**Background**

Schools that teach coding with the BBC micro:bit want a small robot car that pupils aged 8 to 14 can drive, program and repair. It should follow lines, sense obstacles and run add-on servos. Younger classes want a cat's face on it, so that the front is obvious.

The buyer makes classroom electronics. It has board assembly, plastic and rubber moulding, sheet cutting, milling, turning, stamping and a toolroom. It buys castings, springs, motors, cells, cable sets and fasteners.

**Goals**

- 10,000 robots a year, at a works cost of at most EUR 16 each without the controller card.
- At least 0.25 m/s on a level floor, turning on the spot, and steady climbing of a 10° ramp.
- 2 hours of mixed lesson use per charge, at an average of 1.5 W, with overnight charging from USB.
- Follow 19 mm black tape on a pale floor.
- Power three small 5 V servos, each drawing 0.65 A stalled.

**Constraints**

- At most 140 mm wide, 120 mm long and 90 mm high, to fit the storage tray, and at most 200 g.
- The controller card is 51.6 mm wide, 42 mm high and 1.6 mm thick, with 40 edge contacts at 1.27 mm. It must come out by hand, with its display visible.
- Schools already stock the range module: 45 × 20 mm, with two 16 mm cans at 25.5 mm centres and four pins at 2.54 mm. It must plug in.
- Withstand 50 N as the card is pushed home, and 50 N from a hand leaning on the nose over its front support.
- Pupils must not be able to touch unfused battery metal. One switch must stop the drives.
- Dry indoor use on tables and floors. Wearing parts must be replaceable with a small screwdriver.

The designer's answer:

**What the brief asks of the drive and frame**

At the 200 g limit the robot weighs 1.96 N. A 10° ramp takes 1.96 × sin 10° = 0.34 N. I allow 0.15 N for the front support and tyres. With 22 mm wheel radius, each wheel needs 0.49 / 2 × 22 = 5.4 N mm for as long as the climb lasts. The two 50 N hand loads are far larger than the weight, so they size the structure.

**1. The circuit board is the chassis**

A moulded chassis with a board on top needs another large tool, more screws and more height. The electronics need a board anyway, and the cost aim decides for using it as the frame. It is 1.6 mm FR4, 74 mm wide and 103.8 mm long. With 50 N midway between front supports 41.5 mm apart, a 30 mm strip sees 50 × 41.5 / 4 / 12.8 = about 41 MPa, which FR4 carries easily.

**2. Two driven wheels and a ball**

Four driven wheels would add two motors and scrub in every turn. A swivelling front wheel needs room to swing and kicks the nose aside on reversing. Two wheels on a 104 mm track and a 15 mm steel ball 60 mm ahead can turn on the spot.

**3. A 50:1 gearmotor**

At 3.7 V the small brushed motor runs at 8,000 rpm free. It gives 0.58 N mm stalled, after gear losses, and I use a quarter of that for lasting work.

| Ratio | Free speed | Lasting torque per wheel |
|---|---|---|
| 30:1 | 0.61 m/s | 4.4 N mm, too weak for the ramp |
| 51.45:1 | 0.36 m/s | 7.5 N mm |
| 100:1 | 0.18 m/s, too slow | 14.5 N mm |

The middle one meets both needs. The motors lie on the axle line under the board, so each shaft drives its wheel directly.

**4. Holding the motors**

Each can sits flat against the board in an ABS saddle with two screws. Four crush ribs take up the can's tolerance. A hook behind the gearbox's rear plate stops the motor being pulled out with the wheel, and the saddle's end stops it being pushed in.

**5. Wheels that reach over the gearbox**

The 44 × 17 mm tyre stretches over a 39.4 mm ABS drum. The drum is hollow, and the gearbox reaches 2.6 mm past the hub's inner rim, which shortens the overhang. The D bore has crush ribs, so it grips without a tight moulding tolerance. Natural rubber allows the tyre's 27.6 mm opening to stretch over the drum.

**6. The ball's holder**

The ball snaps between four acetal claws and bears on a 3 mm flange, hung on two 10 mm brass spacers. Acetal slides on steel without oil. Under 50 N the flange bends at 25 × 20.75 / 25.9 = 20 MPa across its middle.

**7. A flat lithium cell under the board**

Three rechargeable AA cells weigh about 80 g against 20 g for a 900 mAh pouch cell. They would take the 160 g robot to 220 g, over the limit. The pouch holds 3.7 × 0.9 = 3.3 Wh. It lies between the motors and the ball, against a foam pad that takes up swelling. A screwed cover shuts in the cell, its port and the place for both main fuses. The port is surface-mounted, so no live pin comes through to the deck.

**8. The card upright, over the axle**

A card lying flat would take 42 mm of the deck's length. Upright, it shows its display to a pupil looking down over the face, and leaves its USB socket free. The push to insert it acts between the motors, not on the nose.

**9. A cat's face from one flat piece**

The module's two cans already look like eyes. A moulded head would need its own tool, so the cost aim favours a laser-cut 2.5 mm acrylic mask round them. Its chin stands on the board and stops the module at the right depth. Two thin rubber rings on each can, one behind the mask and one in front, hold it upright. Glue would have to be cut for every replacement module.

**10. Sensors, power and leads**

- Two reflective sensors, 26.4 mm apart, straddle the 19 mm tape. They hang 10 mm above the floor, with two 10 mm nylon spacers on the leads of each. Close under the board they would hang at 20 mm, beyond their usual 15 mm, and the signal would be weak.
- An infrared pair looks forward from the nose.
- A 2 A step-up converter supplies the servos, which draw 3 × 0.65 = 1.95 A stalled.
- The slide switch carries only a signal. Transistors cut the drive and servo supplies, because the switch is rated 0.1 A.
- Each motor has two 1 mm leads to a keyed port under the board. The three battery leads stay inside the cover.

**Making, at 10,000 a year**

- Chassis board: etched, routed and reflowed. Leaded parts are soldered afterwards.
- Hub, motor clamp and battery cover: injection moulded in ABS, with draft and near-even walls. Each opens in one direction, without slides.
- Caster holder: injection moulded in acetal. Windows through the flange let the mould's steel form the claws' lips.
- Tyre: pressed in natural rubber round a loose mandrel, then stretched off it.
- Mask: laser cut with its film on.
- Bought: gearmotors with hardened output shafts, ball, spacers, rubber rings, screws, cell, pad, card, range module, connectors and electronic parts.

**Assembly**

1. Reflow and solder the board, with the spacers on the line sensors' leads.
2. Lay each motor in its clamp, peg it to the board, screw it from above and plug it in.
3. Stick on the pad, plug in the battery with the switch off, and screw on the cover with the cell in it.
4. Fit the spacers, snap the ball into its holder and screw the holder on.
5. Stretch the tyres over the hubs and press on the wheels.
6. Push a rubber ring onto each of the module's cans, then the mask, then a second ring onto each, and plug the module in.
7. Support the robot under both motor clamps and push the card home.

For service, a motor needs its wheel pulled off, two screws and its plug. The battery needs three screws, and the range module comes out first because it stands over the front two.

**Check against the brief**

- Size: met, at 121 × 106 × 77 mm over tyres, nose and ears, against 140 × 120 × 90.
- Mass: met by estimate, about 160 g against 200.
- Speed: met by calculation. It is about 0.34 m/s at 3.7 V, against 0.25. With the cell down to 3.0 V it is about 0.27 m/s before electrical losses, which is to be measured. If it falls short, the gearing must be faster.
- Ramp: met by calculation, 5.4 N mm needed against 7.5. Grip is to be tested.
- Running time: met by calculation with a new cell, 3.3 / 1.5 = 2.2 h, which is a thin margin. An aged cell at 80% gives 1.8 h and misses, so one of over 1,000 mAh must be fitted.
- Charging: met by calculation, about 900 / 260 = 3.5 h plus the final taper.
- Tape following: met for the sensors' height, at 27 − 10 − 7 = 10 mm against their usual 15 mm. The run along tape is to be tested. The spacers cost clearance under the nose, but a 10° ramp rises only 22 × tan 10° = 3.9 mm between the ball and the sensors' front edge.
- Servos: to be tested at 5 V. The supply has almost no spare current with all three stalled. At 3.0 V it draws 2 × 5 / 3.0 = 3.3 A plus losses, too much for its 3.5 A fuse, which must be larger.
- Card push, 50 N: met by calculation only for a central push with a hardened output shaft, and missed with a plain one. When the robot stands on its wheels, each wheel takes 25 N, and the gearbox shaft narrows to 1 mm behind its last gear. There the stress is 26 × 3 / 0.098 = about 800 MPa, too much for plain steel. The support under the clamps spares the shaft in assembly, but schools will push the card home without one. The gearmotor is therefore specified with a shaft of at least 1.5 × 800 = 1,200 MPa yield strength, at extra cost. The supplier has still to agree to it. A push on the card's edge puts 37 N on one wheel and about 1,200 MPa in the shaft, so its 1 mm end must be thicker.
- Nose load, 50 N: met in bending, at 41 MPa against about 300 for FR4, and 20 against about 60 for acetal. The ball may press a shallow dimple into the flange, which is to be tested.
- Card and range module: met for fit, as both plug in. The pull that frees the card is to be tested. The display is only partly met: from straight ahead at floor level the mask hides it, and it is seen in full from about 27° above level. The buyer must say whether that is enough. For a replacement module the rings come off by hand, and the mask moves over with them. Whether they hold it firmly is to be tested.
- Battery safety and switch: met for the port and cover, which hide the cell's metal. The fuses, transistors and charger with its socket aren't in the model yet, and the fault behaviour is to be tested.
- Repair: met for motors, battery and caster with a small screwdriver. Tyres and wheels should come off by hand, which is to be tested.
- Cost: not costed. Parts and work must be priced against EUR 16. The board as frame and the mask without a mould serve this aim.

**Still to do**

All six items hold up the release of the model that follows.

1. Agree the stronger, thicker shaft with the motor supplier, then press 50 N on a robot standing on its wheels.
2. Run the robot along tape.
3. Get the buyer's answer on the display. If it must be seen from floor level, a new place for the card or the face has to be worked out, which the model doesn't have.
4. Check that the mask stays on with its rubber rings.
5. Choose the larger cell and servo fuse, and draw the missing electronics.
6. Price the robot.

design.py (build123d, millimetres) builds the pieces and their assembly, and ends with product, the parts list, where each made piece names the folder of its shop programs. Its other words: bodies: what moves as one, the first standing still; joins: how the copies of a body hold; joints: a tree, each at 0 in the pose drawn; holds_by: the pair that keeps a setting, or hand, or load; stops: copies that meet at the end of a range; couples: gears, screws, belts and cables; rolls: how it runs on the floor; cables: drawn only; order: each copy with the way it comes from, and how far; show: about six seconds of the product at work; along: threaded on before the wire is fixed; yearly: how many are made in a year; spec: the ratings, loads, sizes and flows of such a product; drives: what moves each axis. Part 1 of 2:

FILE: design.py
"""Two-wheel classroom robot for the micro:bit: a circuit board as chassis, two gearmotors, a ball caster and a cat-face range sensor."""

import math

from build123d import *


# The nose points to -y, the robot's left is +x, and the origin lies on the floor under the middle of the axle.
UP = (Align.CENTER, Align.CENTER, Align.MIN)
DOWN = (Align.CENTER, Align.CENTER, Align.MAX)
CUT = Mode.SUBTRACT
SIDES = (1, -1)  # left, right
DRAFT = 1
RIB_DRAFT = 0.6  # on ribs, seats and deep walls

# Wheels
TRACK = 104
TYRE_D, TYRE_W, TYRE_WALL = 44, 17, 2.8
TYRE_MOUTH_D, TYRE_CROWN, TYRE_SHOULDER = 27.6, 0.7, 2.2
TYRE_STRETCH = 1  # the bore is this much smaller than the drum
GROOVES, GROOVE_W, GROOVE_DEPTH, GROOVE_WAVE, GROOVE_BRIDGE = 20, 2, 1.6, 1.4, 0.7
TREAD_TURN = (3.5, 6)  # how far each tyre sits turned on its hub
AXLE_Z = TYRE_D / 2
DRUM_D, DRUM_W = TYRE_D - 2 * TYRE_WALL + TYRE_STRETCH, TYRE_W - 2 * TYRE_WALL
HUB_WALL, HUB_FACE_T, HUB_RIBS, HUB_RIB_W = 1.5, 2, 6, 1.1
HUB_RING_D, HUB_TEETH, HUB_TOOTH_H, HUB_NOTCH_W = 27.2, 12, 2.4, 3.2
HUB_BOSS_D, HUB_SLIT_W, HUB_SLIT_L = 6.4, 1, 7
HUB_PLAY, HUB_PRESS = 0.05, 0.2  # the bore clears the shaft, and three crush ribs close on it
CRUSH_H = 0.3  # such a rib, from its base to its square crest
ROOT_R = 0.5  # inside corners of the mouldings

# N20 gearmotor, 12 x 10 with a 3 mm D shaft; its own z runs along the shaft from the gearbox's face
MOTOR_X, MOTOR_W, MOTOR_H = 46.5, 12, 10
GEARBOX_L, PLATE_T, MID_PLATE_Z = 9, 0.8, -5.1
POST_D, POST_AT = 2.4, ((3.6, 3), (-3.6, -3))
FACE_HOLE_D, FACE_HOLE_PITCH = 1.6, 9
SHAFT_D, SHAFT_FLAT, SHAFT_L, FLAT_START = 3, 2.5, 9.3, 1
SHAFT_BOSS_D, SHAFT_BOSS_H = 3.9, 0.6
CAN_L, CAN_WALL, CAP_T, CAP_BOSS_D, CAP_BOSS_H = 14, 0.5, 1, 5, 1.2
TAG_PITCH, TAG_L = 7.3, 2
ROTOR_D, ROTOR_L, ROTOR_Z, SPINDLE_D, COMMUTATOR_D, BUSH_D = 7.8, 7, -12, 1, 2, 3
MODULE, GEAR_PIN_D, GEAR_PIN_ANGLE, GEAR_PLAY = 0.15, 0.8, 146, 0.06
STAGES = ((15, 32), (14, 33), (13, 35), (10, 38))  # pinion and wheel, from the motor on: 51.45 to 1
RATIO = math.prod(wheel / pinion for pinion, wheel in STAGES)
PIN_A = Vector(MODULE * sum(STAGES[0]) / 2, 0).rotate(Axis.Z, GEAR_PIN_ANGLE)
PIN_B = Vector(MODULE * sum(STAGES[3]) / 2, 0).rotate(Axis.Z, GEAR_PIN_ANGLE + 180)
CAN_END = -GEARBOX_L - CAN_L

# Motor clamps, under the board
CLAMP_X, CLAMP_PITCH = 32.7, 18.4
CLAMP_PLAY, CLAMP_NIP = 0.1, 0.2  # the seat clears the can all round, and four crush ribs press it on the board
CLAMP_IN, CLAMP_OUT = -7.7, MOTOR_X - GEARBOX_L - CLAMP_PLAY - CLAMP_X  # its ends, from the screws
CLAMP_WALL, CLAMP_RIB_L, CLAMP_RIB_PITCH = 1.5, 1.2, 5.6
EAR_D, EAR_T, CLAMP_PEG_X = 7, 1.5, -4.3
HOOK_W, HOOK_L, HOOK_H, TONGUE_W = 2.4, 1.2, 0.7, 6
M2_HOLE = 2.2  # clearance for M2
BOSS_D, BOSS_L, PILOT_D, TAPPING_L = 4.8, 7, 1.6, 8  # for 2 mm thread-forming screws
PEG_HOLE, PEG_PLAY, PEG_H = 2, 0.15, 1.3  # pegs locate the mouldings in the board

# Chassis board
BOARD_W, BOARD_T, BOARD_Z = 74, 1.6, AXLE_Z + MOTOR_H / 2
BOARD_CORNER, BOARD_NOSE = -72, -83.8
BOARD_REAR = 20  # straight between its corners
REAR_R, NOSE_R = 3, 2
DECK_Z = BOARD_Z + BOARD_T
CORNER_HOLE_D = 3
CORNER_HOLES = [(side * 33.8, y) for side in SIDES for y in (-69.6, 16.6)]
CLAMP_HOLES = [(side * CLAMP_X, end * CLAMP_PITCH / 2) for side in SIDES for end in SIDES]
CLAMP_PEGS = [(side * (CLAMP_X + CLAMP_PEG_X), end * CLAMP_PITCH / 2) for side in SIDES for end in SIDES]

# Caster
BALL_D, CASTER_Y, CASTER_PITCH = 15, -60, 41.5
BALL_PLAY, CLAW_BARB = 0.2, 0.35
CLAWS = 4
CLAW_W, CLAW_R, CLAW_TIP_Z = 3.7, 10.8, 2.8
SKIRT_D, SKIRT_WALL, SKIRT_Z = 17.2, 1.6, 11.3
SKIRT_GAP = 1.1  # beside each claw, for the mould's steel and so that the claw can spring
FLANGE_D, FLANGE_T, FLANGE_EAR_D, WINDOW_R = 23, 3, 7, 5
SPACER_L, SPACER_AF, SPACER_SEAT_D = 10, 3.5, 4.4
CASTER_HOLES = [(side * CASTER_PITCH / 2, CASTER_Y) for side in SIDES]

# micro:bit card, with its 40-way 1.27 mm edge; its own z runs up from that edge
CARD_W, CARD_H, CARD_T, CARD_R, CARD_Y, CARD_LIFT = 51.6, 42, 1.6, 3, -0.6, 1.5
EDGE_WAYS, EDGE_PITCH = 40, 1.27
RING_XS, RING_Z, RING_HOLE_D, RING_D, PLATING = (-21.6, -11.4, 0, 11.4, 21.6), 7.7, 4, 6, 0.03
MATRIX_PITCH, MATRIX_Z = 4, 20.3
USB_PROUD, USB_LEG_D, USB_LEGS = 1, 0.9, [(side * x, z) for side in SIDES for x, z in ((3.5, 40), (2.4, 37.6))]
BUTTON_PITCH, BUTTON_Z, BUTTON_W, BUTTON_H = 40.2, 21.2, 6.2, 3.6
SOCKET_L, SOCKET_W, SOCKET_H, SOCKET_NOTCH = 57, 8.4, 9.3, 4
TAIL_REACH = 5.4  # solder tails, from the socket's middle
CONTACT_SET = 0.15  # each spring is bent this far into the card's way

# HC-SR04 range module and its mask; the module's own origin is on its board's face, between the eyes
RANGER_Y, RANGER_W, RANGER_H, RANGER_T, RANGER_DROP = -50.6, 45, 20, 1.2, 0.7
EYE_Z, EYE_PITCH, EYE_D, EYE_L, EYE_MOUTH_D = 56, 25.5, 16, 11, 12.4
MESH_PITCH, MESH_WIRE = 0.8, 0.2
CRYSTAL_H = 3.3  # the mask is pushed back against it
RANGER_PIN_Y, RANGER_PIN_Z, RANGER_PIN_L, RANGER_SOCKET_H = 4.2, -8.5, 8, 16.1  # the stock bent header enters an elevated socket by 5.2
MASK_W, MASK_T, MASK_CHIN_R = 49, 2.5, 13
MASK_CHIN = DECK_Z - EYE_Z  # the chin stands on the board, and stops the module as it is plugged in
MASK_BROW, MASK_BROW_W, MASK_BROW_R, EAR_SLOPE, EAR_TIP_R = 10, 20.2, 1.5, 48, 3.2
MASK_NOSE_W, MASK_NOSE_TOP, MASK_NOSE_TIP = 13, -14.4, -21
MASK_PLAY = 0.4  # across each eye
MASK_RING = 1.5  # section of the rubber rings that hold the mask on the cans, from behind and in front

# Parts on the board; each has its origin on the board's face
PITCH, PIN_W, PIN_HOLE, PIN_TAIL = 2.54, 0.64, 1, 3  # 0.1 inch headers
LEAD_D, LEAD_HOLE, LEAD_TAIL = 0.5, 0.8, 2.5
HEADLIGHT = dict(d=10, length=13, rim_d=11, rim_l=2, height=5.6)
IR_LAMP = dict(d=5, length=8.6, rim_d=5.8, rim_l=1, height=3.1)
LEAD_REACH = 2.4  # from a lamp's rim back to its holes
HEADLIGHT_AT = [(side * 31, -53.4) for side in SIDES]
HEADLIGHT_LEADS = [(2 * k - 3, 0) for k in range(4)]
IR_EMITTER_AT, IR_RECEIVER_AT = [(side * 4.2, -71.2) for side in SIDES]
IR_LEADS = [(side * PITCH / 2, 0) for side in SIDES]
PIXEL_AT, PIXEL_W, PIXEL_H = [(k * 16, -66) for k in (1, 0, -1)], 5, 1.6
LINE_AT, LINE_LENS_PITCH, LINE_LENS_D = [(side * 13.2, -77) for side in SIDES], 5.5, 3.2
LINE_W, LINE_L, LINE_TOP, LINE_TIP = 5.8, 10.2, -10, -17
LINE_SPACER_D = 5  # two on each sensor's leads, from the board down to its top
LINE_LEADS = [(side * PITCH / 2, end * LINE_LENS_PITCH / 2) for end in SIDES for side in SIDES]
BUZZER_AT, BUZZER_D, BUZZER_H, BUZZER_LEADS = (-30, -38.5), 12, 8.5, [(0, side * 3.25) for side in SIDES]
CAPACITOR_AT, CAPACITOR_D, CAPACITOR_H = [(9.5, -35.3), (12.5, -45)], 6.3, 7.7
SERVO_AT = [(32.2, -46 + k * PITCH) for k in (-1, 0, 1)]  # ground, 5 V and signal rows
PIN_HEADER_AT = (34, -20)
LONG_HEADER_AT, LONG_HEADER_WAYS = (8.3, -9.6), 9
RANGER_SOCKET_AT = (0, RANGER_Y + RANGER_PIN_Y)
BUS_SOCKET_AT, BUS_SOCKET_H = (16.2, 12.6), 8.5
SWITCH_AT, SWITCH_L, SWITCH_W, SWITCH_H, SWITCH_THROW, KNOB_L = (25.3, 16.4), 8, 3.6, 1.8, 2, 2.6
PORT_X, PORT_Y = 14.2, 7.4  # under the board
MOTOR_PORT_AT = [(side * PORT_X, PORT_Y) for side in SIDES]
PORT_PITCH, PORT_END, PORT_HOLE = 2, 1.95, 0.75  # JST PH
MOTOR_LEADS = [(side * PORT_PITCH / 2, 0) for side in SIDES]  # plus, minus
PORT_D, PORT_H, PORT_WALL, PORT_FLOOR, PLUG_H = 4.5, 6, 0.5, 1.5, 6.5
USB_AT = (-17, BOARD_REAR - 2.75)  # micro-B charging socket

# Battery port: Molex Micro-Fit 3.0, surface-mounted under the board, so that no unfused metal comes through to the deck; its mouth faces forward
BATTERY_PORT_AT, POWER_PITCH = (0, 10.4), 3  # the plug comes free short of the long header's pins
BATTERY_LEADS = [k * POWER_PITCH for k in (-1, 0, 1)]  # plus, thermistor, minus
POWER_PORT_W, POWER_PORT_L, POWER_PORT_H, POWER_TAIL_Y = 12.65, 9.9, 4.4, 5.1
POWER_CLIP_HOLE, POWER_CLIPS = 2.41, [(side * 5.15, -0.35) for side in SIDES]  # two dead clips, soldered in the board, take the plug's pull
POWER_PLUG_W, POWER_PLUG_L, POWER_PLUG_H, POWER_NOSE_W, POWER_NOSE_L = 9.85, 14, 3.9, 2.5, 7

# Battery, held against a foam pad by a screwed cover under the board
CELL_L, CELL_W, CELL_T, CELL_Y, CELL_HEAD, CELL_PLAY = 48, 30, 7, -28, 4, 0.6
PAD_L, PAD_W, PAD_T, PAD_SQUEEZE = 36, 22, 2, 0.6  # the foam also takes up the cell's swelling
CELL_DROP = PAD_T - PAD_SQUEEZE
COVER_WALL, COVER_R, COVER_FLOOR_R = 1.2, 3.5, 2
COVER_W, COVER_H = CELL_L + 2 * (CELL_PLAY + COVER_WALL), CELL_DROP + CELL_T + COVER_WALL
COVER_FRONT, COVER_SHOULDER = CELL_Y - CELL_W / 2 - CELL_PLAY - COVER_WALL, -7  # the leads lie between the cell and the shoulder
COVER_NECK_W, COVER_REAR = 21.4, 19.2  # the neck runs back between the motors, over the port and the fuses
FENCE_L, FENCE_T, FENCE_H = 32, 1, 3.5  # keeps the cell off the long header's pins
LUG_X, LUG_W, LUG_L = 17.5, 9.4, 7.2
COVER_FRONT_HOLES, COVER_REAR_HOLE = [(side * 19, -48.6) for side in SIDES], (10, 16.7)
COVER_HOLES, COVER_PEGS = [*COVER_FRONT_HOLES, COVER_REAR_HOLE], [(side * 14.7, -50) for side in SIDES]


def pin_row(count, rows=1):
    """Places of a header's pins about its middle."""
    return [((k - (count - 1) / 2) * PITCH, (r - (rows - 1) / 2) * PITCH) for k in range(count) for r in range(rows)]


def spread(places, pins):
    """Every pin of a part, at each of the part's places."""
    return [(x + u, y + v) for x, y in places for u, v in pins]


HEADER_PINS = spread(SERVO_AT, pin_row(3)) + spread([PIN_HEADER_AT], pin_row(1, 3))
LONG_HEADER_PINS = spread([LONG_HEADER_AT], pin_row(LONG_HEADER_WAYS))
BOARD_HOLES = {
    CORNER_HOLE_D: CORNER_HOLES,
    M2_HOLE: CLAMP_HOLES + CASTER_HOLES + COVER_HOLES,
    POWER_CLIP_HOLE: spread([BATTERY_PORT_AT], POWER_CLIPS),
    PEG_HOLE: CLAMP_PEGS + COVER_PEGS,
    PIN_HOLE: HEADER_PINS + LONG_HEADER_PINS + spread([RANGER_SOCKET_AT], pin_row(4)) + spread([BUS_SOCKET_AT], pin_row(3, 2)),
    LEAD_HOLE: spread(HEADLIGHT_AT, HEADLIGHT_LEADS) + spread([IR_EMITTER_AT, IR_RECEIVER_AT], IR_LEADS) + spread(LINE_AT, LINE_LEADS) + spread([BUZZER_AT], BUZZER_LEADS),
    PORT_HOLE: spread(MOTOR_PORT_AT, MOTOR_LEADS),
}


# ---------------------------------------------------------------- made pieces


def board_outline():
    half = BOARD_W / 2
    with BuildSketch() as outline:
        with BuildLine():
            Polyline((-half, BOARD_CORNER), (-half, BOARD_REAR), (half, BOARD_REAR), (half, BOARD_CORNER))
            ThreePointArc((half, BOARD_CORNER), (0, BOARD_NOSE), (-half, BOARD_CORNER))
        make_face()
        fillet(outline.vertices().group_by(Axis.Y)[0], NOSE_R)
        fillet(outline.vertices().group_by(Axis.Y)[-1], REAR_R)
    return outline.sketch


# The holes for vias and for the charging socket's legs are left to the layout
def make_chassis_board():
    with BuildPart() as board:
        extrude(board_outline(), BOARD_T, dir=(0, 0, 1))
        for d, places in BOARD_HOLES.items():
            with Locations(*places):
                Cylinder(d / 2, BOARD_T, align=UP, mode=CUT)
    return board.part


def make_cat_mask():
    half, brow = MASK_W / 2, MASK_BROW_W / 2
    ear = MASK_BROW + (half - brow) * math.tan(math.radians(EAR_SLOPE))
    with BuildPart() as mask:
        with BuildSketch() as face:
            Polygon((-half, MASK_CHIN), (half, MASK_CHIN), (half, ear), (brow, MASK_BROW), (-brow, MASK_BROW), (-half, ear), align=None)
            fillet(face.vertices().group_by(Axis.Y)[1], MASK_BROW_R)
            fillet(face.vertices().group_by(Axis.Y)[-1], EAR_TIP_R)
            fillet(face.vertices().group_by(Axis.Y)[0], MASK_CHIN_R)
            with GridLocations(EYE_PITCH, 0, 2, 1):
                Circle((EYE_D + MASK_PLAY) / 2, mode=CUT)
            Polygon((0, MASK_NOSE_TIP), (MASK_NOSE_W / 2, MASK_NOSE_TOP), (-MASK_NOSE_W / 2, MASK_NOSE_TOP), align=None, mode=CUT)
        extrude(amount=MASK_T)
    return mask.part


def groove_sketch():
    """One wavy cross groove on its floor, in two halves with a bridge between."""
    wave = [(-TYRE_W / 2 - 0.5, -0.45), (-TYRE_W / 4, -1), (0, 0), (TYRE_W / 4, 1), (TYRE_W / 2 + 0.5, 0.45)]
    floor = Plane((TYRE_D / 2 - GROOVE_DEPTH, 0, 0), x_dir=(0, 0, 1), z_dir=(1, 0, 0))
    with BuildSketch(floor) as groove:
        with BuildLine():
            flanks = [Spline([(u, -v * GROOVE_WAVE + side * GROOVE_W / 2) for u, v in wave]) for side in SIDES]
            for end in (0, 1):
                Line(flanks[0] @ end, flanks[1] @ end)
        make_face()
        Rectangle(GROOVE_BRIDGE, 4 * GROOVE_W, mode=CUT)
    return groove.sketch


def make_tyre():
    r, half, mouth = TYRE_D / 2, TYRE_W / 2, TYRE_MOUTH_D / 2
    with BuildPart() as tyre:
        with BuildSketch(Plane.XZ) as section:
            with BuildLine():
                Polyline((r - TYRE_CROWN, -half), (mouth, -half), (mouth, half), (r - TYRE_CROWN, half))
                ThreePointArc((r - TYRE_CROWN, half), (r, 0), (r - TYRE_CROWN, -half))
            make_face()
            fillet(section.vertices().group_by(Axis.X)[-1], TYRE_SHOULDER)
            fillet(section.vertices().group_by(Axis.X)[0], 0.8)
            Rectangle(DRUM_D - TYRE_STRETCH, DRUM_W, mode=CUT)
        revolve(axis=Axis.Z)
        groove = extrude(groove_sketch(), 2 * GROOVE_DEPTH, dir=(1, 0, 0), mode=Mode.PRIVATE)
        with PolarLocations(0, GROOVES):
            add(groove, mode=CUT)
    return tyre.part


def d_sketch(z, less=0.0):
    """The gearmotor's D shaft, with its flat toward -x."""
    with BuildSketch(Plane.XY.offset(z)) as d:
        Circle((SHAFT_D - less) / 2)
        with Locations((SHAFT_D / 2 - SHAFT_FLAT + less / 2, 0)):
            Rectangle(SHAFT_D, SHAFT_D, align=(Align.MAX, Align.CENTER), mode=CUT)
    return d.sketch


def drum_sketch():
    """Half section of the drum's outside: it narrows to the closed face, with a round edge to lead the tyre on."""
    r, half = DRUM_D / 2, DRUM_W / 2
    with BuildSketch(Plane.XZ) as section:
        Polygon((0, -half), (r, -half), (r - DRUM_W * math.tan(math.radians(RIB_DRAFT)), half), (0, half), align=None)
        fillet(section.vertices().group_by(Axis.Y)[-1].sort_by(Axis.X)[-1], 0.8)
    return section.sketch


def make_hub():
    half = DRUM_W / 2
    floor, boss_end = half - HUB_FACE_T, MOTOR_X + FLAT_START - TRACK / 2
    inside = Plane.XY.offset(floor)
    with BuildPart() as hub:
        revolve(drum_sketch(), Axis.Z)
        with BuildSketch(Plane.XY.offset(-half)):
            Circle(DRUM_D / 2 - HUB_WALL + 0.2)
        extrude(amount=floor + half, taper=DRAFT, mode=CUT)
        # the boss, and a toothed ring that backs the tyre's inner lip
        lean = (floor + half + HUB_TOOTH_H) * math.tan(math.radians(DRAFT))
        ring, tip = HUB_RING_D / 2, -half - HUB_TOOTH_H
        with BuildSketch(Plane.XZ):
            Polygon((ring - HUB_WALL - lean, floor), (ring - HUB_WALL, tip), (ring - lean, tip), (ring, floor), align=None)
        revolve(axis=Axis.Z)
        with BuildSketch(inside):
            Circle(HUB_BOSS_D / 2)
        extrude(amount=boss_end - floor, taper=DRAFT)
        fillet(hub.edges().filter_by_position(Axis.Z, floor - 0.01, floor + 0.01).filter_by(GeomType.CIRCLE), ROOT_R)
        with BuildSketch(Plane.XY.offset(tip)):
            with PolarLocations(ring - HUB_WALL / 2, HUB_TEETH, 180 / HUB_TEETH):
                Rectangle(3 * HUB_WALL, HUB_NOTCH_W)
        extrude(amount=HUB_TOOTH_H, taper=3, mode=CUT)
        # ribs
        with BuildSketch(inside):
            with PolarLocations(0, HUB_RIBS // 2, 180 / HUB_RIBS, 180):
                Rectangle(DRUM_D - HUB_WALL, HUB_RIB_W + 0.1)
        extrude(amount=boss_end + 1.5 - floor, taper=RIB_DRAFT)
        # D bore for the N20 shaft, slit so that it can't burst; the boss stops on the end of the shaft's flat
        extrude(d_sketch(boss_end, -HUB_PLAY), half - boss_end, mode=CUT)
        extrude(d_sketch(boss_end, -0.55), 0.3, taper=45, mode=CUT)
        with BuildSketch(Plane.XY.offset(boss_end)):
            Rectangle(HUB_SLIT_L, HUB_SLIT_W + 0.2, align=(Align.MIN, Align.CENTER))
        extrude(amount=half - boss_end, taper=0.55, mode=CUT)
        # crush ribs, one on the flat and two on the round, each with a lead-in
        bite, start = CRUSH_H - HUB_PRESS / 2, boss_end + 1.5
        with BuildSketch(Plane.XY.offset(start)) as crush:
            with PolarLocations(SHAFT_D / 2 + bite, 2, -60, 240):
                RegularPolygon(CRUSH_H, 4)
            with Locations((SHAFT_D / 2 - SHAFT_FLAT - bite, 0)):
                RegularPolygon(CRUSH_H, 4)
        extrude(amount=half - start)
        extrude(crush.sketch, -0.6, taper=12)
    return hub.part


def channel_sketch(x):
    """The clamp's seat for an N20 can, open toward the board at z = 0."""
    half, axis, depth = MOTOR_W / 2 + CLAMP_PLAY, -MOTOR_H / 2, MOTOR_H + CLAMP_PLAY
    flare = -axis * math.tan(math.radians(RIB_DRAFT))
    foot = math.sqrt(half**2 - (depth + axis) ** 2)
    with BuildSketch(Plane.YZ.offset(x)) as channel:
        with BuildLine():
            Polyline((half, axis), (half + flare, -0.3), (half + flare + 0.3, 0), (0, 0), (0, -depth), (foot, -depth))
            RadiusArc((foot, -depth), (half, axis), -half)
        make_face()
        mirror(about=Plane.YZ)
    return channel.sketch


def peg_shape():
    """A peg with a lead-in; it stands on z = 0 and ends inside the board."""
    with BuildPart() as peg:
        Cylinder((PEG_HOLE - PEG_PLAY) / 2, PEG_H, align=UP)
        chamfer(peg.edges().group_by(Axis.Z)[-1], 0.3)
    return peg.part


def pilot_shape(length):
    """The cored hole for a thread-forming screw, down from z = 0, with a lead-in."""
    with BuildPart() as pilot:
        Cylinder(PILOT_D / 2, length, align=DOWN)
        Cone(PILOT_D / 2, M2_HOLE / 2, 0.6, align=DOWN)
    return pilot.part


def make_motor_clamp():
    """Origin on the board's underside between the two screws; x runs out toward the wheel."""
    length, floor = CLAMP_OUT - CLAMP_IN, -MOTOR_H - CLAMP_PLAY
    peg, pilot = peg_shape(), pilot_shape(BOSS_L)
    with BuildPart() as clamp:
        with BuildSketch():
            with Locations((CLAMP_IN + length / 2, 0)):
                Rectangle(length, MOTOR_W + 2 * CLAMP_WALL + 0.4)
        extrude(amount=floor - CLAMP_WALL, taper=RIB_DRAFT)
        fillet(clamp.edges().filter_by(Axis.X).group_by(Axis.Z)[0], 4)
        # ears, each with a screw boss below and a peg above
        ear_in = CLAMP_PEG_X - PEG_HOLE + 0.2
        with BuildSketch():
            with Locations(((ear_in + EAR_D / 2) / 2, 0)):
                RectangleRounded(EAR_D / 2 - ear_in, CLAMP_PITCH + EAR_D, 2.5)
        extrude(amount=-EAR_T, taper=DRAFT)
        with BuildSketch():
            SlotCenterToCenter(CLAMP_PITCH, BOSS_D, rotation=90)
        extrude(amount=-BOSS_L, taper=DRAFT)
        with Locations((CLAMP_PEG_X, 0)), GridLocations(0, CLAMP_PITCH, 1, 2):
            add(peg)
        extrude(channel_sketch(CLAMP_IN - 1), length + 2, dir=(1, 0, 0), mode=CUT)
        with BuildSketch(*[Plane.YZ.offset(x) for x in (CLAMP_IN + 1, CLAMP_OUT - 1 - CLAMP_RIB_L)]):
            with Locations((0, floor)), GridLocations(CLAMP_RIB_PITCH, 0, 2, 1):
                RegularPolygon(CLAMP_PLAY + CLAMP_NIP, 4)
        extrude(amount=CLAMP_RIB_L)
        # a tongue hooks behind the gearbox's rear plate
        hook = CLAMP_OUT + PLATE_T + 3 * CLAMP_PLAY
        with Locations((0, 0, floor)):
            Box(hook + HOOK_L, TONGUE_W, CLAMP_WALL, align=(Align.MIN, Align.CENTER, Align.MAX))
        with Locations((hook, 0, floor)):
            Box(HOOK_L, HOOK_W, HOOK_H, align=(Align.MIN, Align.CENTER, Align.MIN))
        with GridLocations(0, CLAMP_PITCH, 1, 2):
            add(pilot, mode=CUT)
    return clamp.part


def cover_shape(wall=0.0):
    """The battery cover's outside, down from the board's underside; with wall, the room in it."""
    half, neck = COVER_W / 2 - wall, COVER_NECK_W / 2 - wall
    side = [(half, COVER_FRONT + wall), (half, COVER_SHOULDER - wall), (neck, COVER_SHOULDER - wall), (neck, COVER_REAR - wall)]
    with BuildPart() as tub:
        with BuildSketch() as plan:
            Polygon(*side, *[(-x, y) for x, y in reversed(side)], align=None)
            armpits = plan.vertices().group_by(Axis.Y)[1].sort_by(Axis.X)[1:3]
            corners = [corner for corner in plan.vertices() if corner not in armpits]
            fillet(corners, COVER_R - wall)
            fillet(plan.vertices().filter_by(lambda corner: abs(abs(corner.X) - neck) + abs(corner.Y - COVER_SHOULDER + wall) < 0.01), 1 + wall)
        extrude(amount=wall - COVER_H, taper=DRAFT)
        fillet(tub.edges().group_by(Axis.Z)[0], COVER_FLOOR_R - wall)
        if wall:  # the room goes round the rear boss
            with BuildSketch():
                with Locations(COVER_REAR_HOLE):
                    Circle(BOSS_D / 2 - 0.2)
            extrude(amount=-COVER_H, taper=-DRAFT, mode=CUT)
    return tub.part


def make_battery_cover():
    """Origin on the board's underside, over the middle of the axle."""
    outside, room, peg = cover_shape(), cover_shape(COVER_WALL), peg_shape()
    pilot = pilot_shape(BOSS_L)
    wall_y = COVER_FRONT + COVER_WALL / 2
    with BuildPart() as cover:
        add(outside)
        # two lugs in front, each with a screw boss that a rib ties to the wall, and a peg
        with BuildSketch():
            with Locations((0, COVER_FRONT)), GridLocations(2 * LUG_X, 0, 2, 1):
                RectangleRounded(LUG_W, 2 * LUG_L, 2)
        extrude(amount=-COVER_WALL, taper=DRAFT)
        with BuildSketch():
            with Locations(*COVER_FRONT_HOLES):
                Circle(BOSS_D / 2)
                Rectangle(COVER_WALL + 0.2, wall_y - COVER_FRONT_HOLES[0][1], align=(Align.CENTER, Align.MIN))
        extrude(amount=-BOSS_L, taper=DRAFT)
        with Locations(*COVER_PEGS):
            add(peg)
        # the rear boss stands in the neck's corner
        with BuildSketch():
            with Locations(COVER_REAR_HOLE):
                Circle(BOSS_D / 2)
        extrude(amount=-COVER_H, taper=DRAFT)
        add(room, mode=CUT)
        # inside: the fence behind the cell
        with BuildSketch(Plane.XY.offset(COVER_WALL - COVER_H)):
            with Locations((0, CELL_Y + CELL_W / 2 + CELL_PLAY + FENCE_T / 2)):
                SlotOverall(FENCE_L, FENCE_T)
        extrude(amount=FENCE_H, taper=RIB_DRAFT)
        with Locations(*COVER_HOLES):
            add(pilot, mode=CUT)
    return cover.part


def cross_sketch(z, width):
    with BuildSketch(Plane.XY.offset(z)) as cross:
        with PolarLocations(0, CLAWS // 2, 0, 180):
            Rectangle(FLANGE_D + 4, width)
    return cross.sketch


SEAT_R, LIP_R = BALL_D / 2 + BALL_PLAY, BALL_D / 2 - CLAW_BARB
LIP_Z, FLANGE_TOP = -math.sqrt(SEAT_R**2 - LIP_R**2), BALL_D / 2 + FLANGE_T  # from the ball's centre
SEAT_TOP_R = SEAT_R + FLANGE_TOP * math.tan(math.radians(DRAFT))


def window_shape():
    """The room behind each claw's lip, open through the flange."""
    with BuildPart() as window:
        with BuildSketch(Plane.XZ):
            with BuildLine():
                Polyline((SEAT_R, 0), (SEAT_TOP_R, FLANGE_TOP), (WINDOW_R, FLANGE_TOP), (WINDOW_R + 0.6, LIP_Z), (LIP_R, LIP_Z))
                RadiusArc((LIP_R, LIP_Z), (SEAT_R, 0), -SEAT_R)
            make_face()
        revolve(axis=Axis.Z)
        extrude(cross_sketch(FLANGE_TOP, CLAW_W), -BALL_D, taper=RIB_DRAFT, mode=Mode.INTERSECT)
    return window.part


def make_caster_holder():
    """Origin at the ball's centre; the ball bears on the middle of the flange."""
    under, tip, hem = BALL_D / 2, CLAW_TIP_Z - BALL_D / 2, SKIRT_Z - BALL_D / 2
    with BuildPart() as claws:
        with BuildSketch(Plane.XZ) as claw:
            Polygon((LIP_R, LIP_Z), (LIP_R + 0.6, tip), (CLAW_R - 0.3, tip), (CLAW_R, under), (CLAW_R + 0.6, under), (CLAW_R, under + 1), (LIP_R, under + 1), align=None)
            fillet(claw.vertices().group_by(Axis.Y)[-2].sort_by(Axis.X)[0], ROOT_R)
            fillet(claw.vertices().group_by(Axis.Y)[0].sort_by(Axis.X)[-1], 2)
        revolve(axis=Axis.Z)
        extrude(cross_sketch(FLANGE_TOP, CLAW_W), -BALL_D, taper=RIB_DRAFT, mode=Mode.INTERSECT)
    with BuildPart() as holder:
        with BuildSketch(Plane.XZ) as skirt:
            r = SKIRT_D / 2
            Polygon((r - SKIRT_WALL - 0.1, under), (r - SKIRT_WALL, hem), (r - 0.1, hem), (r, under), align=None)
            with Locations((r - SKIRT_WALL / 2, under)):
                Rectangle(2 * SKIRT_WALL, 1, align=(Align.CENTER, Align.MIN))
            fillet(skirt.vertices().group_by(Axis.Y)[1].sort_by(Axis.X)[1:3], ROOT_R)
        revolve(axis=Axis.Z)
        extrude(cross_sketch(hem, CLAW_W + 2 * SKIRT_GAP + 0.2), under - hem, taper=DRAFT, mode=CUT)
        with BuildSketch(Plane.XY.offset(FLANGE_TOP)):
            with BuildLine():
                lean = math.degrees(math.acos((FLANGE_D - FLANGE_EAR_D) / CASTER_PITCH))
                middle = CenterArc((0, 0), FLANGE_D / 2, lean, 180 - 2 * lean)
                ears = [CenterArc((side * CASTER_PITCH / 2, 0), FLANGE_EAR_D / 2, 90 - side * 90, side * lean) for side in SIDES]
                Line(ears[0] @ 1, middle @ 0)
                Line(middle @ 1, ears[1] @ 1)
                mirror(about=Plane.XZ)
            make_face()
            with GridLocations(CASTER_PITCH, 0, 2, 1):
                Circle(M2_HOLE / 2, mode=CUT)
        extrude(amount=FLANGE_T, dir=(0, 0, -1))
        # seats that locate the spacers
        with Locations((0, 0, BOARD_Z - SPACER_L - BALL_D / 2)), GridLocations(CASTER_PITCH, 0, 2, 1):
            Cylinder(SPACER_SEAT_D / 2, FLANGE_T, align=UP, mode=CUT)
        add(claws.part)
        add(window_shape(), mode=CUT)
    return holder.part


# ---------------------------------------------------------------- bought: gearmotor


def block(x0, x1, y0, y1, z0, z1, mode=Mode.ADD):
    """A box between these faces, in the piece that is being built."""
    with Locations((x0, y0, z0)):
        Box(x1 - x0, y1 - y0, z1 - z0, align=Align.MIN, mode=mode)


def rod(d, z0, z1, at=((0, 0),), mode=Mode.ADD):
    """Cylinders along z, in the piece that is being built."""
    with Locations(*[(x, y, z0) for x, y, *_ in at]):
        Cylinder(d / 2, z1 - z0, align=UP, mode=mode)


def gear_sketch(teeth, z, turn):
    """Teeth of 20 degrees, one of them pointing at the angle turn."""
    pitch_r, pressure = MODULE * teeth / 2, math.radians(20)
    involute = lambda a: math.tan(a) - a
    half = lambda r: 0.44 * math.pi / teeth + involute(pressure) - involute(math.acos(min(1, pitch_r * math.cos(pressure) / r)))
    radii = (pitch_r - 1.25 * MODULE, pitch_r, pitch_r + MODULE)
    tooth = [(r, -half(r)) for r in radii] + [(r, half(r)) for r in reversed(radii)]
    with BuildSketch(Plane.XY.offset(z)) as gear:
        Polygon(*[Vector(r, 0).rotate(Axis.Z, math.degrees(a) + turn + 360 * k / teeth) for k in range(teeth) for r, a in tooth], align=None)
    return gear.sketch


def can_sketch(z, wall=0.0):
    with BuildSketch(Plane.XY.offset(z)) as can:
        Circle(MOTOR_W / 2 - wall)
        Rectangle(MOTOR_W, MOTOR_H - 2 * wall, mode=Mode.INTERSECT)
    return can.sketch


def make_gearbox_frame():
    with BuildPart() as frame:
        with BuildSketch(*[Plane.XY.offset(z) for z in (0, MID_PLATE_Z, PLATE_T - GEARBOX_L)]):
            RectangleRounded(MOTOR_W, MOTOR_H, 0.6)
        extrude(amount=-PLATE_T)
        rod(POST_D, -GEARBOX_L, 0, POST_AT)
        rod(SHAFT_BOSS_D, 0, SHAFT_BOSS_H)
        rod(SHAFT_D + GEAR_PLAY, -PLATE_T, SHAFT_BOSS_H, mode=CUT)
        rod(SPINDLE_D + GEAR_PLAY, MID_PLATE_Z - PLATE_T, MID_PLATE_Z, mode=CUT)
        rod(BUSH_D, -GEARBOX_L, PLATE_T - GEARBOX_L, mode=CUT)
        rod(2.8, MID_PLATE_Z - PLATE_T, MID_PLATE_Z, [PIN_A], CUT)
        rod(GEAR_PIN_D, -GEARBOX_L, 0, [PIN_A, PIN_B], CUT)
        rod(FACE_HOLE_D, -PLATE_T, 0, [(side * FACE_HOLE_PITCH / 2, 0) for side in SIDES], CUT)
        rod(POST_D - 0.2, -0.5, 0, POST_AT, CUT)
    return frame.part


def make_gearbox_stud():
    with BuildPart() as screw:
        rod(POST_D - 0.2, -0.5, 0)
        with PolarLocations(0, 2, 0, 180):
            Box(1.4, 0.35, 0.3, align=DOWN, mode=CUT)
    return screw.part


def make_gear_pin():
    with BuildPart() as pin:
        rod(GEAR_PIN_D, -GEARBOX_L, 0)
    return pin.part


def cluster(stage, facing, wheel_z, pinion_z, end_z, hub_z, bore):
    """The wheel of one stage and the pinion of the next on one hub; facing: the angles at which they mesh."""
    wheel, pinion = STAGES[stage][1], STAGES[stage + 1][0]
    with BuildPart() as gear:
        extrude(gear_sketch(wheel, wheel_z, GEAR_PIN_ANGLE + facing[0] + 180 / wheel), pinion_z - wheel_z)
        extrude(gear_sketch(pinion, pinion_z, GEAR_PIN_ANGLE + facing[1]), end_z - pinion_z)
        rod(bore + 0.3, *hub_z)
        rod(bore + GEAR_PLAY, -GEARBOX_L, 0, mode=CUT)
    return gear.part


# Each gear: its stage, the sides on which it meshes, then along z its wheel, pinion and hub
def make_first_gear():
    return cluster(0, (180, 180), -7.9, -7.2, -4.2, (-8.15, -0.85), GEAR_PIN_D)


def make_second_gear():
    return cluster(1, (0, 180), -5, -4.3, -3, (-5.05, -2.55), SPINDLE_D)


def make_third_gear():
    return cluster(2, (0, 0), -3.9, -3.1, -0.85, (-5.05, -3), GEAR_PIN_D)


def make_output_shaft():
    wheel = STAGES[3][1]
    with BuildPart() as shaft:
        extrude(d_sketch(FLAT_START), SHAFT_L - FLAT_START)
        chamfer(shaft.edges().group_by(Axis.Z)[-1], 0.3)
        rod(SHAFT_D, -2, FLAT_START)
        extrude(gear_sketch(wheel, -2.5, GEAR_PIN_ANGLE + 180 + 180 / wheel), 1.65)
        rod(SPINDLE_D, MID_PLATE_Z - PLATE_T, -2)
    return shaft.part


def make_motor_can():
    with BuildPart() as can:
        extrude(can_sketch(CAN_END), CAN_L)
        extrude(can_sketch(CAN_END, CAN_WALL), CAN_L - CAN_WALL, mode=CUT)
        rod(BUSH_D, -GEARBOX_L - CAN_WALL, -GEARBOX_L, mode=CUT)
        # dimples that hold the magnets
        with BuildSketch(Plane.XZ.offset(MOTOR_H / 2), Plane.XZ.offset(-MOTOR_H / 2)):
            with Locations((0, CAN_END + CAN_L / 2)), GridLocations(4, 0, 2, 1):
                SlotOverall(5, 0.7, rotation=90)
        extrude(amount=0.2, both=True, mode=CUT)
    return can.part


def make_motor_magnet():
    with BuildPart() as magnet:
        extrude(can_sketch(ROTOR_Z + 1, CAN_WALL), -ROTOR_L - 2)
        rod(ROTOR_D + 0.5, CAN_END, 0, mode=CUT)
        split(bisect_by=Plane.YZ.offset(2), keep=Keep.TOP)
    return magnet.part


def make_motor_bush():
    with BuildPart() as bush:
        rod(BUSH_D, 0, 1.2)
        rod(SPINDLE_D + GEAR_PLAY, 0, 1.2, mode=CUT)
    return bush.part


def make_motor_rotor():
    with BuildPart() as rotor:
        with BuildSketch(Plane.XY.offset(ROTOR_Z)):
            Circle(ROTOR_D / 2)
            Circle(ROTOR_D / 2 - 0.6, mode=CUT)
            with PolarLocations(ROTOR_D / 2, 3, 60):
                Rectangle(2, 1.2, mode=CUT)
            with PolarLocations(0, 3):
                Rectangle(ROTOR_D / 2 - 0.3, 1, align=(Align.MIN, Align.CENTER))
            Circle(1.1)
        extrude(amount=-ROTOR_L)
        rod(SPINDLE_D, CAN_END - CAP_T - 0.8, -7)
        rod(COMMUTATOR_D, CAN_END + 0.1, ROTOR_Z - ROTOR_L - 1.2)
        rod(COMMUTATOR_D, ROTOR_Z, -GEARBOX_L - CAN_WALL - 0.1)
        extrude(gear_sketch(STAGES[0][0], -8.1, GEAR_PIN_ANGLE), 1.2)
    return rotor.part


def make_motor_coil():
    with BuildPart() as coil:
        with BuildSketch(Plane.YZ.offset(1.4)):
            with Locations((0, ROTOR_Z - ROTOR_L / 2)):
                RectangleRounded(2.8, ROTOR_L + 1.8, 1)
                Rectangle(1, ROTOR_L, mode=CUT)
        pole = extrude(amount=1.5, mode=Mode.PRIVATE)
        with PolarLocations(0, 3):
            add(pole)
    return coil.part


def make_motor_end_cap():
    with BuildPart() as cap:
        extrude(can_sketch(CAN_END), -CAP_T)
        rod(CAP_BOSS_D, CAN_END - CAP_T - CAP_BOSS_H, CAN_END)
        rod(BUSH_D, CAN_END - 1.2, CAN_END, mode=CUT)
        rod(SPINDLE_D + 0.4, CAN_END - CAP_T - CAP_BOSS_H, CAN_END, mode=CUT)
        with Locations((0, 0, CAN_END)), GridLocations(TAG_PITCH, 0, 2, 1):
            Box(0.3, 1.5, CAP_T, align=DOWN, mode=CUT)
    return cap.part


def make_motor_tag():
    """A solder tag, and the brush that it carries to the commutator."""
    x, end = TAG_PITCH / 2, CAN_END - CAP_T - TAG_L
    with BuildPart() as tag:
        block(x - 0.15, x + 0.15, -0.75, 0.75, end, CAN_END + 1.6)
        block(x - 0.15, x + 0.15, 0, COMMUTATOR_D / 2 + 0.12, CAN_END + 0.6, CAN_END + 1.6)
        block(-0.6, x, COMMUTATOR_D / 2, COMMUTATOR_D / 2 + 0.12, CAN_END + 0.6, CAN_END + 1.6)
        with Locations((x, 0, end + 0.75)):
            Cylinder(0.35, 1, rotation=(0, 90, 0), mode=CUT)
    return tag.part


# ---------------------------------------------------------------- bought: micro:bit and its socket


def make_card():
    with BuildPart() as card:
        with BuildSketch(Plane.XZ) as face:
            Rectangle(CARD_W, CARD_H, align=(Align.CENTER, Align.MIN))
            fillet(face.vertices().group_by(Axis.Y)[-1], CARD_R)
            fillet(face.vertices().group_by(Axis.Y)[0], 1)
            with Locations(*[(x, RING_Z) for x in RING_XS]):
                Circle(RING_HOLE_D / 2 + 0.1, mode=CUT)
            with Locations(*USB_LEGS):
                Circle(USB_LEG_D / 2, mode=CUT)
        extrude(amount=CARD_T / 2, both=True)
        # processor, USB bridge, accelerometer and compass on the back
        for x, z, size in ((15, 27, 6), (-13, 24, 5), (19, 13, 2), (19, 17, 2)):
            block(x - size / 2, x + size / 2, 0, CARD_T / 2 + 0.9, z - size / 2, z + size / 2)
    return card.part


def make_card_ring():
    with BuildPart() as ring:
        with BuildSketch(Plane.XZ.offset(CARD_T / 2), Plane.XZ.offset(-CARD_T / 2 - PLATING)):
            Circle(RING_D / 2)
            Rectangle(4 * EDGE_PITCH - 0.4, RING_Z - 0.5, align=(Align.CENTER, Align.MAX))
        extrude(amount=PLATING)
        Cylinder(RING_HOLE_D / 2 + 0.1, CARD_T, rotation=(90, 0, 0))
        Cylinder(RING_HOLE_D / 2, 2 * CARD_T, rotation=(90, 0, 0), mode=CUT)
    return ring.part


def make_card_fingers():
    """The narrow gold fingers between the five wide ones."""
    ways = [(k - (EDGE_WAYS - 1) / 2) * EDGE_PITCH for k in range(EDGE_WAYS)]
    with BuildPart() as fingers:
        with BuildSketch(Plane.XZ.offset(CARD_T / 2)):
            with Locations(*[(x, 0.5) for x in ways if min(abs(x - ring) for ring in RING_XS) > 2 * EDGE_PITCH]):
                Rectangle(EDGE_PITCH - 0.4, 5, align=(Align.CENTER, Align.MIN))
        extrude(amount=PLATING)
    return fingers.part


def make_card_matrix():
    with BuildPart() as matrix:
        with GridLocations(MATRIX_PITCH, MATRIX_PITCH, 5, 5):
            Box(1, 1.9, 0.6, align=UP)
    return matrix.part


def make_button_body():
    with BuildPart() as body:
        Box(BUTTON_W, BUTTON_W, BUTTON_H, align=UP)
        with GridLocations(4.5, BUTTON_W + 1.4, 2, 2):
            Box(0.8, 1.6, 0.8, align=UP)
        rod(1, BUTTON_H, BUTTON_H + 0.3, [(u * 2.2, v * 2.2) for u in SIDES for v in SIDES])
        add(make_button_cap(), mode=CUT)
    return body.part


def make_button_cap():
    with BuildPart() as cap:
        rod(4.4, BUTTON_H - 1.2, BUTTON_H - 0.4)
        rod(3.5, BUTTON_H - 1, BUTTON_H + 1.3)
        fillet(cap.edges().group_by(Axis.Z)[-1], 0.3)
    return cap.part


def make_card_usb():
    """Micro-B socket, mouth up; its four legs come through to the card's face."""
    with BuildPart() as usb:
        with BuildSketch():
            Polygon((-3.75, 0), (3.75, 0), (3.75, 1.6), (2.8, 2.6), (-2.8, 2.6), (-3.75, 1.6), align=None)
        extrude(amount=-5.5)
        with BuildSketch():
            Polygon((-3.45, 0.35), (3.45, 0.35), (3.45, 1.45), (2.7, 2.2), (-2.7, 2.2), (-3.45, 1.45), align=None)
            with Locations((0, 0.95)):
                Rectangle(5, 0.6, mode=CUT)
        extrude(amount=-4, mode=CUT)
        with BuildSketch(Plane.XZ):
            with Locations(*[(x, z - CARD_H - USB_PROUD) for x, z in USB_LEGS]):
                Circle(USB_LEG_D / 2)
        extrude(amount=CARD_T + 0.15)
    return usb.part


def make_card_power_socket():
    """JST PH socket, mouth up."""
    with BuildPart() as socket:
        block(-4, 4, 0, 5.4, -7.5, 0)
        block(-2.45, 2.45, 0.9, 4.6, -5, 0, CUT)
        block(-1, 1, 4, 5.4, -4, 0, CUT)
    return socket.part


def make_card_socket():
    """Upright surface-mount socket for the micro:bit's edge: 40 ways a side at 1.27 mm, for a 1.6 mm card."""
    with BuildPart() as socket:
        Box(SOCKET_L, SOCKET_W, SOCKET_H, align=UP)
        with Locations((0, 0, CARD_LIFT)):
            Box(CARD_W + 0.3, CARD_T + 0.3, SOCKET_H, align=UP, mode=CUT)
        chamfer(socket.faces().sort_by(Axis.Z)[-1].inner_wires()[0].edges(), 0.5)
        with Locations((0, 0, SOCKET_H)), GridLocations(SOCKET_L, 0, 2, 1):
            Box(SOCKET_L - CARD_W, 3, SOCKET_NOTCH, align=DOWN, mode=CUT)
        Box(EDGE_WAYS * EDGE_PITCH, SOCKET_W, 0.25, align=UP, mode=CUT)
        with GridLocations(0, CARD_T + 0.5, 1, 2):
            Box(EDGE_WAYS * EDGE_PITCH, 0.55, 6, align=UP, mode=CUT)
    return socket.part


def make_socket_contacts():
    """Two rows of springs that pinch the card, each with its solder tail."""
    face = CARD_T / 2
    with BuildPart() as contacts:
        with BuildSketch(Plane.YZ.offset(-0.25)):
            Polygon((face + 0.3, 0), (TAIL_REACH, 0), (TAIL_REACH, 0.25), (face + 0.52, 0.25), (face + 0.52, 3), (face + 0.22 - CONTACT_SET, 4.8), (face + 0.52, 6), (face + 0.3, 6), (face - CONTACT_SET, 4.8), (face + 0.3, 3), align=None)
        spring = extrude(amount=0.5, mode=Mode.PRIVATE)
        with GridLocations(EDGE_PITCH, 0, EDGE_WAYS, 1):
            add(spring)
        mirror(about=Plane.XZ)
    return contacts.part


# ---------------------------------------------------------------- bought: range module; its own z points forward


def make_ranger_board():
    with BuildPart() as board:
        with BuildSketch():
            with Locations((0, -RANGER_DROP)):
                Rectangle(RANGER_W, RANGER_H)
                with GridLocations(RANGER_W - 3.6, RANGER_H - 3.6, 2, 2):
                    Circle(0.9, mode=CUT)
        extrude(amount=-RANGER_T)
    return board.part


# Three chips on the module's back
def make_ranger_chip():
    with BuildPart() as chip:
        Box(3.9, 8.7, 1.5, align=DOWN)
        with GridLocations(0, EDGE_PITCH, 1, 7):
            Box(6, 0.4, 0.6, align=DOWN)
    return chip.part


def make_ranger_crystal():
    with BuildPart() as crystal:
        with BuildSketch():
            SlotOverall(10, 3.6)
        extrude(amount=CRYSTAL_H)
        fillet(crystal.edges().group_by(Axis.Z)[-1], 0.5)
    return crystal.part


def make_ranger_pins():
    """Four pins at 2.54 mm, bent down behind the board."""
    with BuildPart() as pins:
        with Locations((0, RANGER_PIN_Z, -RANGER_T)):
            Box(4 * PITCH, PITCH, 2, align=DOWN)
            with Locations(*pin_row(4)):
                Box(PIN_W, PIN_W, RANGER_PIN_Y - RANGER_T + PIN_W / 2, align=DOWN)
        with Locations((0, RANGER_PIN_Z, -RANGER_PIN_Y)), Locations(*pin_row(4)):
            Box(PIN_W, RANGER_PIN_L, PIN_W, align=(Align.CENTER, Align.MAX, Align.CENTER))
    return pins.part


def make_transducer_sleeve():
    with BuildPart() as sleeve:
        rod(EYE_D, 0, EYE_L)
        fillet(sleeve.edges().group_by(Axis.Z)[-1], 0.5)
        rod(EYE_D - 1, 0, EYE_L - 0.5, mode=CUT)
        rod(EYE_MOUTH_D, 0, EYE_L, mode=CUT)
    return sleeve.part


def make_transducer_body():
    """The black cup inside the sleeve, with the soft mount of the resonator."""
    with BuildPart() as body:
        rod(EYE_D - 1, 0, EYE_L - 0.5 - MESH_WIRE)
        rod(EYE_MOUTH_D + 0.6, 3, EYE_L, mode=CUT)
        rod(5, 3, 5)
    return body.part


def make_transducer_cone():
    """Piezo disc and the cone that it shakes."""
    with BuildPart() as cone:
        with BuildSketch(Plane.XZ):
            Polygon((0, 5), (4.6, 5), (4.6, 5.5), (0.8, 5.5), (0.8, 6), (3.6, 7.8), (3.6, 8), (0.7, 6.3), (0, 6.3), align=None)
        revolve(axis=Axis.Z)
    return cone.part


def make_transducer_mesh():
    across = round(EYE_D / MESH_PITCH)
    openings = [place for place in GridLocations(MESH_PITCH, MESH_PITCH, across, across) if place.position.length < EYE_MOUTH_D / 2 + MESH_WIRE]
    with BuildPart() as mesh:
        with BuildSketch(Plane.XY.offset(EYE_L - 0.5)):
            Circle(EYE_D / 2 - 0.5)
            with Locations(*openings):
                Rectangle(MESH_PITCH - MESH_WIRE, MESH_PITCH - MESH_WIRE, mode=CUT)
        extrude(amount=-MESH_WIRE)
    return mesh.part


def make_mask_ring():
    """Rubber ring, as it sits stretched on a can."""
    with BuildPart() as ring:
        rod(EYE_D + 2 * MASK_RING, 0, MASK_RING)
        rod(EYE_D - 0.04, 0, MASK_RING, mode=CUT)
    return ring.part


# ---------------------------------------------------------------- bought: parts on the board


def lead_shape(height, inside):
    """A lamp's lead: out of the lens toward +y, bent down through the board."""
    with BuildPart() as lead:
        with BuildLine() as path:
            FilletPolyline((0, 0, -LEAD_TAIL), (0, 0, height), (0, -LEAD_REACH - inside, height), radius=0.8)
        with BuildSketch(Plane.XY.offset(-LEAD_TAIL)):
            Circle(LEAD_D / 2)
        sweep(path=path.line)
        block(-0.65, 0.65, -LEAD_REACH - inside - 0.5, -LEAD_REACH - inside / 2, height - 0.4, height + 0.4)
    return lead.part


def lens_shape(leads, d, length, rim_d, rim_l, height):
    """A domed lamp that lies on the board and points to -y."""
    with BuildPart() as lens:
        with BuildSketch(Plane((0, -LEAD_REACH, height), x_dir=(0, -1, 0), z_dir=(0, 0, 1))):
            with BuildLine():
                Polyline((length, 0), (0, 0), (0, rim_d / 2), (rim_l, rim_d / 2), (rim_l, d / 2), (length - d / 2, d / 2))
                RadiusArc((length - d / 2, d / 2), (length, 0), d / 2)
            make_face()
        revolve(axis=Axis((0, 0, height), (0, 1, 0)))
        lead = lead_shape(height, length / 2.5)
        with Locations(*leads):
            add(lead, mode=CUT)
    return lens.part


def make_headlight():
    return lens_shape(HEADLIGHT_LEADS, **HEADLIGHT)


def make_headlight_lead():
    return lead_shape(HEADLIGHT["height"], HEADLIGHT["length"] / 2.5)


def make_infrared_lamp():
    return lens_shape(IR_LEADS, **IR_LAMP)


def make_infrared_lead():
    return lead_shape(IR_LAMP["height"], IR_LAMP["length"] / 2.5)


def make_pixel():
    with BuildPart() as pixel:
        Box(PIXEL_W, PIXEL_W, PIXEL_H, align=UP)
        with Locations((0, 0, PIXEL_H)):
            Cone(1.6, 2, 0.5, align=DOWN, mode=CUT)
        with GridLocations(PIXEL_W, 3.2, 2, 2):
            Box(0.5, 1, 0.9, align=UP)
    return pixel.part


def make_line_sensor():
    """TCRT5000L housing; it hangs on its leads under the board."""
    lenses = [(0, end * LINE_LENS_PITCH / 2) for end in SIDES]
    with BuildPart() as housing:
        block(-LINE_W / 2, LINE_W / 2, -LINE_L / 2, LINE_L / 2, LINE_TIP + 1.5, LINE_TOP)
        chamfer(housing.edges().filter_by(Axis.Z), 1.2)
        chamfer(housing.edges().group_by(Axis.Z)[0], 0.7)
        block(-2, 2, -0.6, 0.6, LINE_TIP, LINE_TOP)
        rod(LINE_LENS_D, LINE_TIP, LINE_TOP, lenses, CUT)
        with Locations((0, 0, LINE_TOP)), GridLocations(0, LINE_L - 4, 1, 2):
            Box(LINE_LENS_D, 4, 1.6, align=DOWN, mode=CUT)
    return housing.part


def make_line_lens():
    with BuildPart() as lens:
        rod(LINE_LENS_D, LINE_TIP, LINE_TOP - 0.8)
        fillet(lens.edges().group_by(Axis.Z)[0], LINE_LENS_D / 2 - 0.2)
    return lens.part


def make_line_spacer():
    """LED spacer on two of the sensor's leads, between the board and the housing."""
    with BuildPart() as spacer:
        rod(LINE_SPACER_D, LINE_TOP, 0)
        rod(LEAD_HOLE, LINE_TOP, 0, [(side * PITCH / 2, 0) for side in SIDES], CUT)
    return spacer.part


def make_line_lead():
    with BuildPart() as lead:
        rod(LEAD_D, LINE_TOP - 0.8, LEAD_TAIL)
    return lead.part


def make_buzzer():
    with BuildPart() as buzzer:
        rod(BUZZER_D, 0, BUZZER_H)
        fillet(buzzer.edges().group_by(Axis.Z)[-1], 0.4)
        rod(2.2, BUZZER_H - 3, BUZZER_H, mode=CUT)
        rod(LEAD_D, -LEAD_TAIL, 0, BUZZER_LEADS)
    return buzzer.part

def make_capacitor():
    with BuildPart() as can:
        rod(CAPACITOR_D, 1, CAPACITOR_H)
        fillet(can.edges().group_by(Axis.Z)[-1], 0.5)
        with Locations((0, 0, 2)):
            Torus(CAPACITOR_D / 2 + 0.1, 0.4, mode=CUT)
    return can.part


def make_capacitor_base():
    with BuildPart() as base:
        Box(CAPACITOR_D + 0.3, CAPACITOR_D + 0.3, 1, align=UP)
        chamfer(base.edges().filter_by(Axis.Z).group_by(Axis.X)[0], 1.2)
        Box(CAPACITOR_D + 1.5, 0.7, 0.2, align=UP)
    return base.part


def strip_shape(count):
    with BuildPart() as strip:
        with BuildSketch():
            with Locations(*pin_row(count)):
                RectangleRounded(PITCH + 0.02, PITCH - 0.04, 0.5)
                Rectangle(PIN_W - 0.04, PIN_W - 0.04, mode=CUT)
        extrude(amount=2.5)
    return strip.part


def make_header_strip():
    return strip_shape(3)


def make_long_header():
    return strip_shape(LONG_HEADER_WAYS)


def make_header_pin():
    with BuildPart() as pin:
        block(-PIN_W / 2, PIN_W / 2, -PIN_W / 2, PIN_W / 2, -PIN_TAIL, 8.3)
        chamfer(pin.edges().group_by(Axis.Z)[-1], 0.15)
    return pin.part


def pin_socket(count, rows, height):
    with BuildPart() as socket:
        Box(count * PITCH + 0.4, rows * PITCH, height, align=UP)
        with Locations(*pin_row(count, rows)):
            Box(PIN_W, PIN_W / 2, PIN_TAIL, align=DOWN)
            with Locations((0, 0, height)):
                Box(PIN_W - 0.04, PIN_W - 0.04, 6.5, align=DOWN, mode=CUT)
                Box(1.3, 1.3, 0.8, align=DOWN, mode=CUT)
    return socket.part


def make_ranger_socket():
    return pin_socket(4, 1, RANGER_SOCKET_H)


def make_bus_socket():
    return pin_socket(3, 2, BUS_SOCKET_H)


def make_switch_body():
    with BuildPart() as body:
        Box(SWITCH_L, SWITCH_W, SWITCH_H, align=UP)
        with Locations((0, 0, 0.6)):
            Box(KNOB_L + SWITCH_THROW, 2.3, SWITCH_H, align=UP, mode=CUT)
        with Locations(*pin_row(3)):
            Box(0.6, SWITCH_W + 2, 0.25, align=UP)
    return body.part


def make_switch_knob():
    with BuildPart() as knob:
        block(-KNOB_L / 2, KNOB_L / 2, -1.1, 1.1, 0.6, SWITCH_H + 1.6)
        fillet(knob.edges().group_by(Axis.Z)[-1], 0.3)
    return knob.part


def port_width(leads):
    return (len(leads) - 1) * PORT_PITCH + 2 * PORT_END


def port_shape(leads):
    """JST PH socket; the slot in one wall takes the plug's key."""
    with BuildPart() as port:
        Box(port_width(leads), PORT_D, PORT_H, align=UP)
        with Locations((0, 0, PORT_FLOOR)):
            Box(port_width(leads) - 2 * PORT_WALL, PORT_D - 2 * PORT_WALL, PORT_H, align=UP, mode=CUT)
        block(-0.6, 0.6, 0, PORT_D, PORT_FLOOR + 1, PORT_H, CUT)
        rod(LEAD_D, -PIN_TAIL, PORT_H - 1, leads)
    return port.part


def plug_shape(leads):
    """JST PH plug, as it sits in its port."""
    top = PORT_FLOOR + PLUG_H
    with BuildPart() as plug:
        with Locations((0, 0, PORT_FLOOR)):
            Box(port_width(leads) - 2 * PORT_WALL - 0.1, PORT_D - 2 * PORT_WALL - 0.1, PLUG_H, align=UP)
        with Locations((0, 0, top)):
            Box(port_width(leads), PORT_D, 0.8, align=DOWN)
        block(-0.5, 0.5, 0, PORT_D / 2, PORT_FLOOR + 1.2, top)
        rod(LEAD_D - 0.04, PORT_FLOOR, top, leads, CUT)
        rod(1.3, top - 2, top, leads, CUT)
    return plug.part


def make_motor_port():
    return port_shape(MOTOR_LEADS)


def make_motor_plug():
    return plug_shape(MOTOR_LEADS)
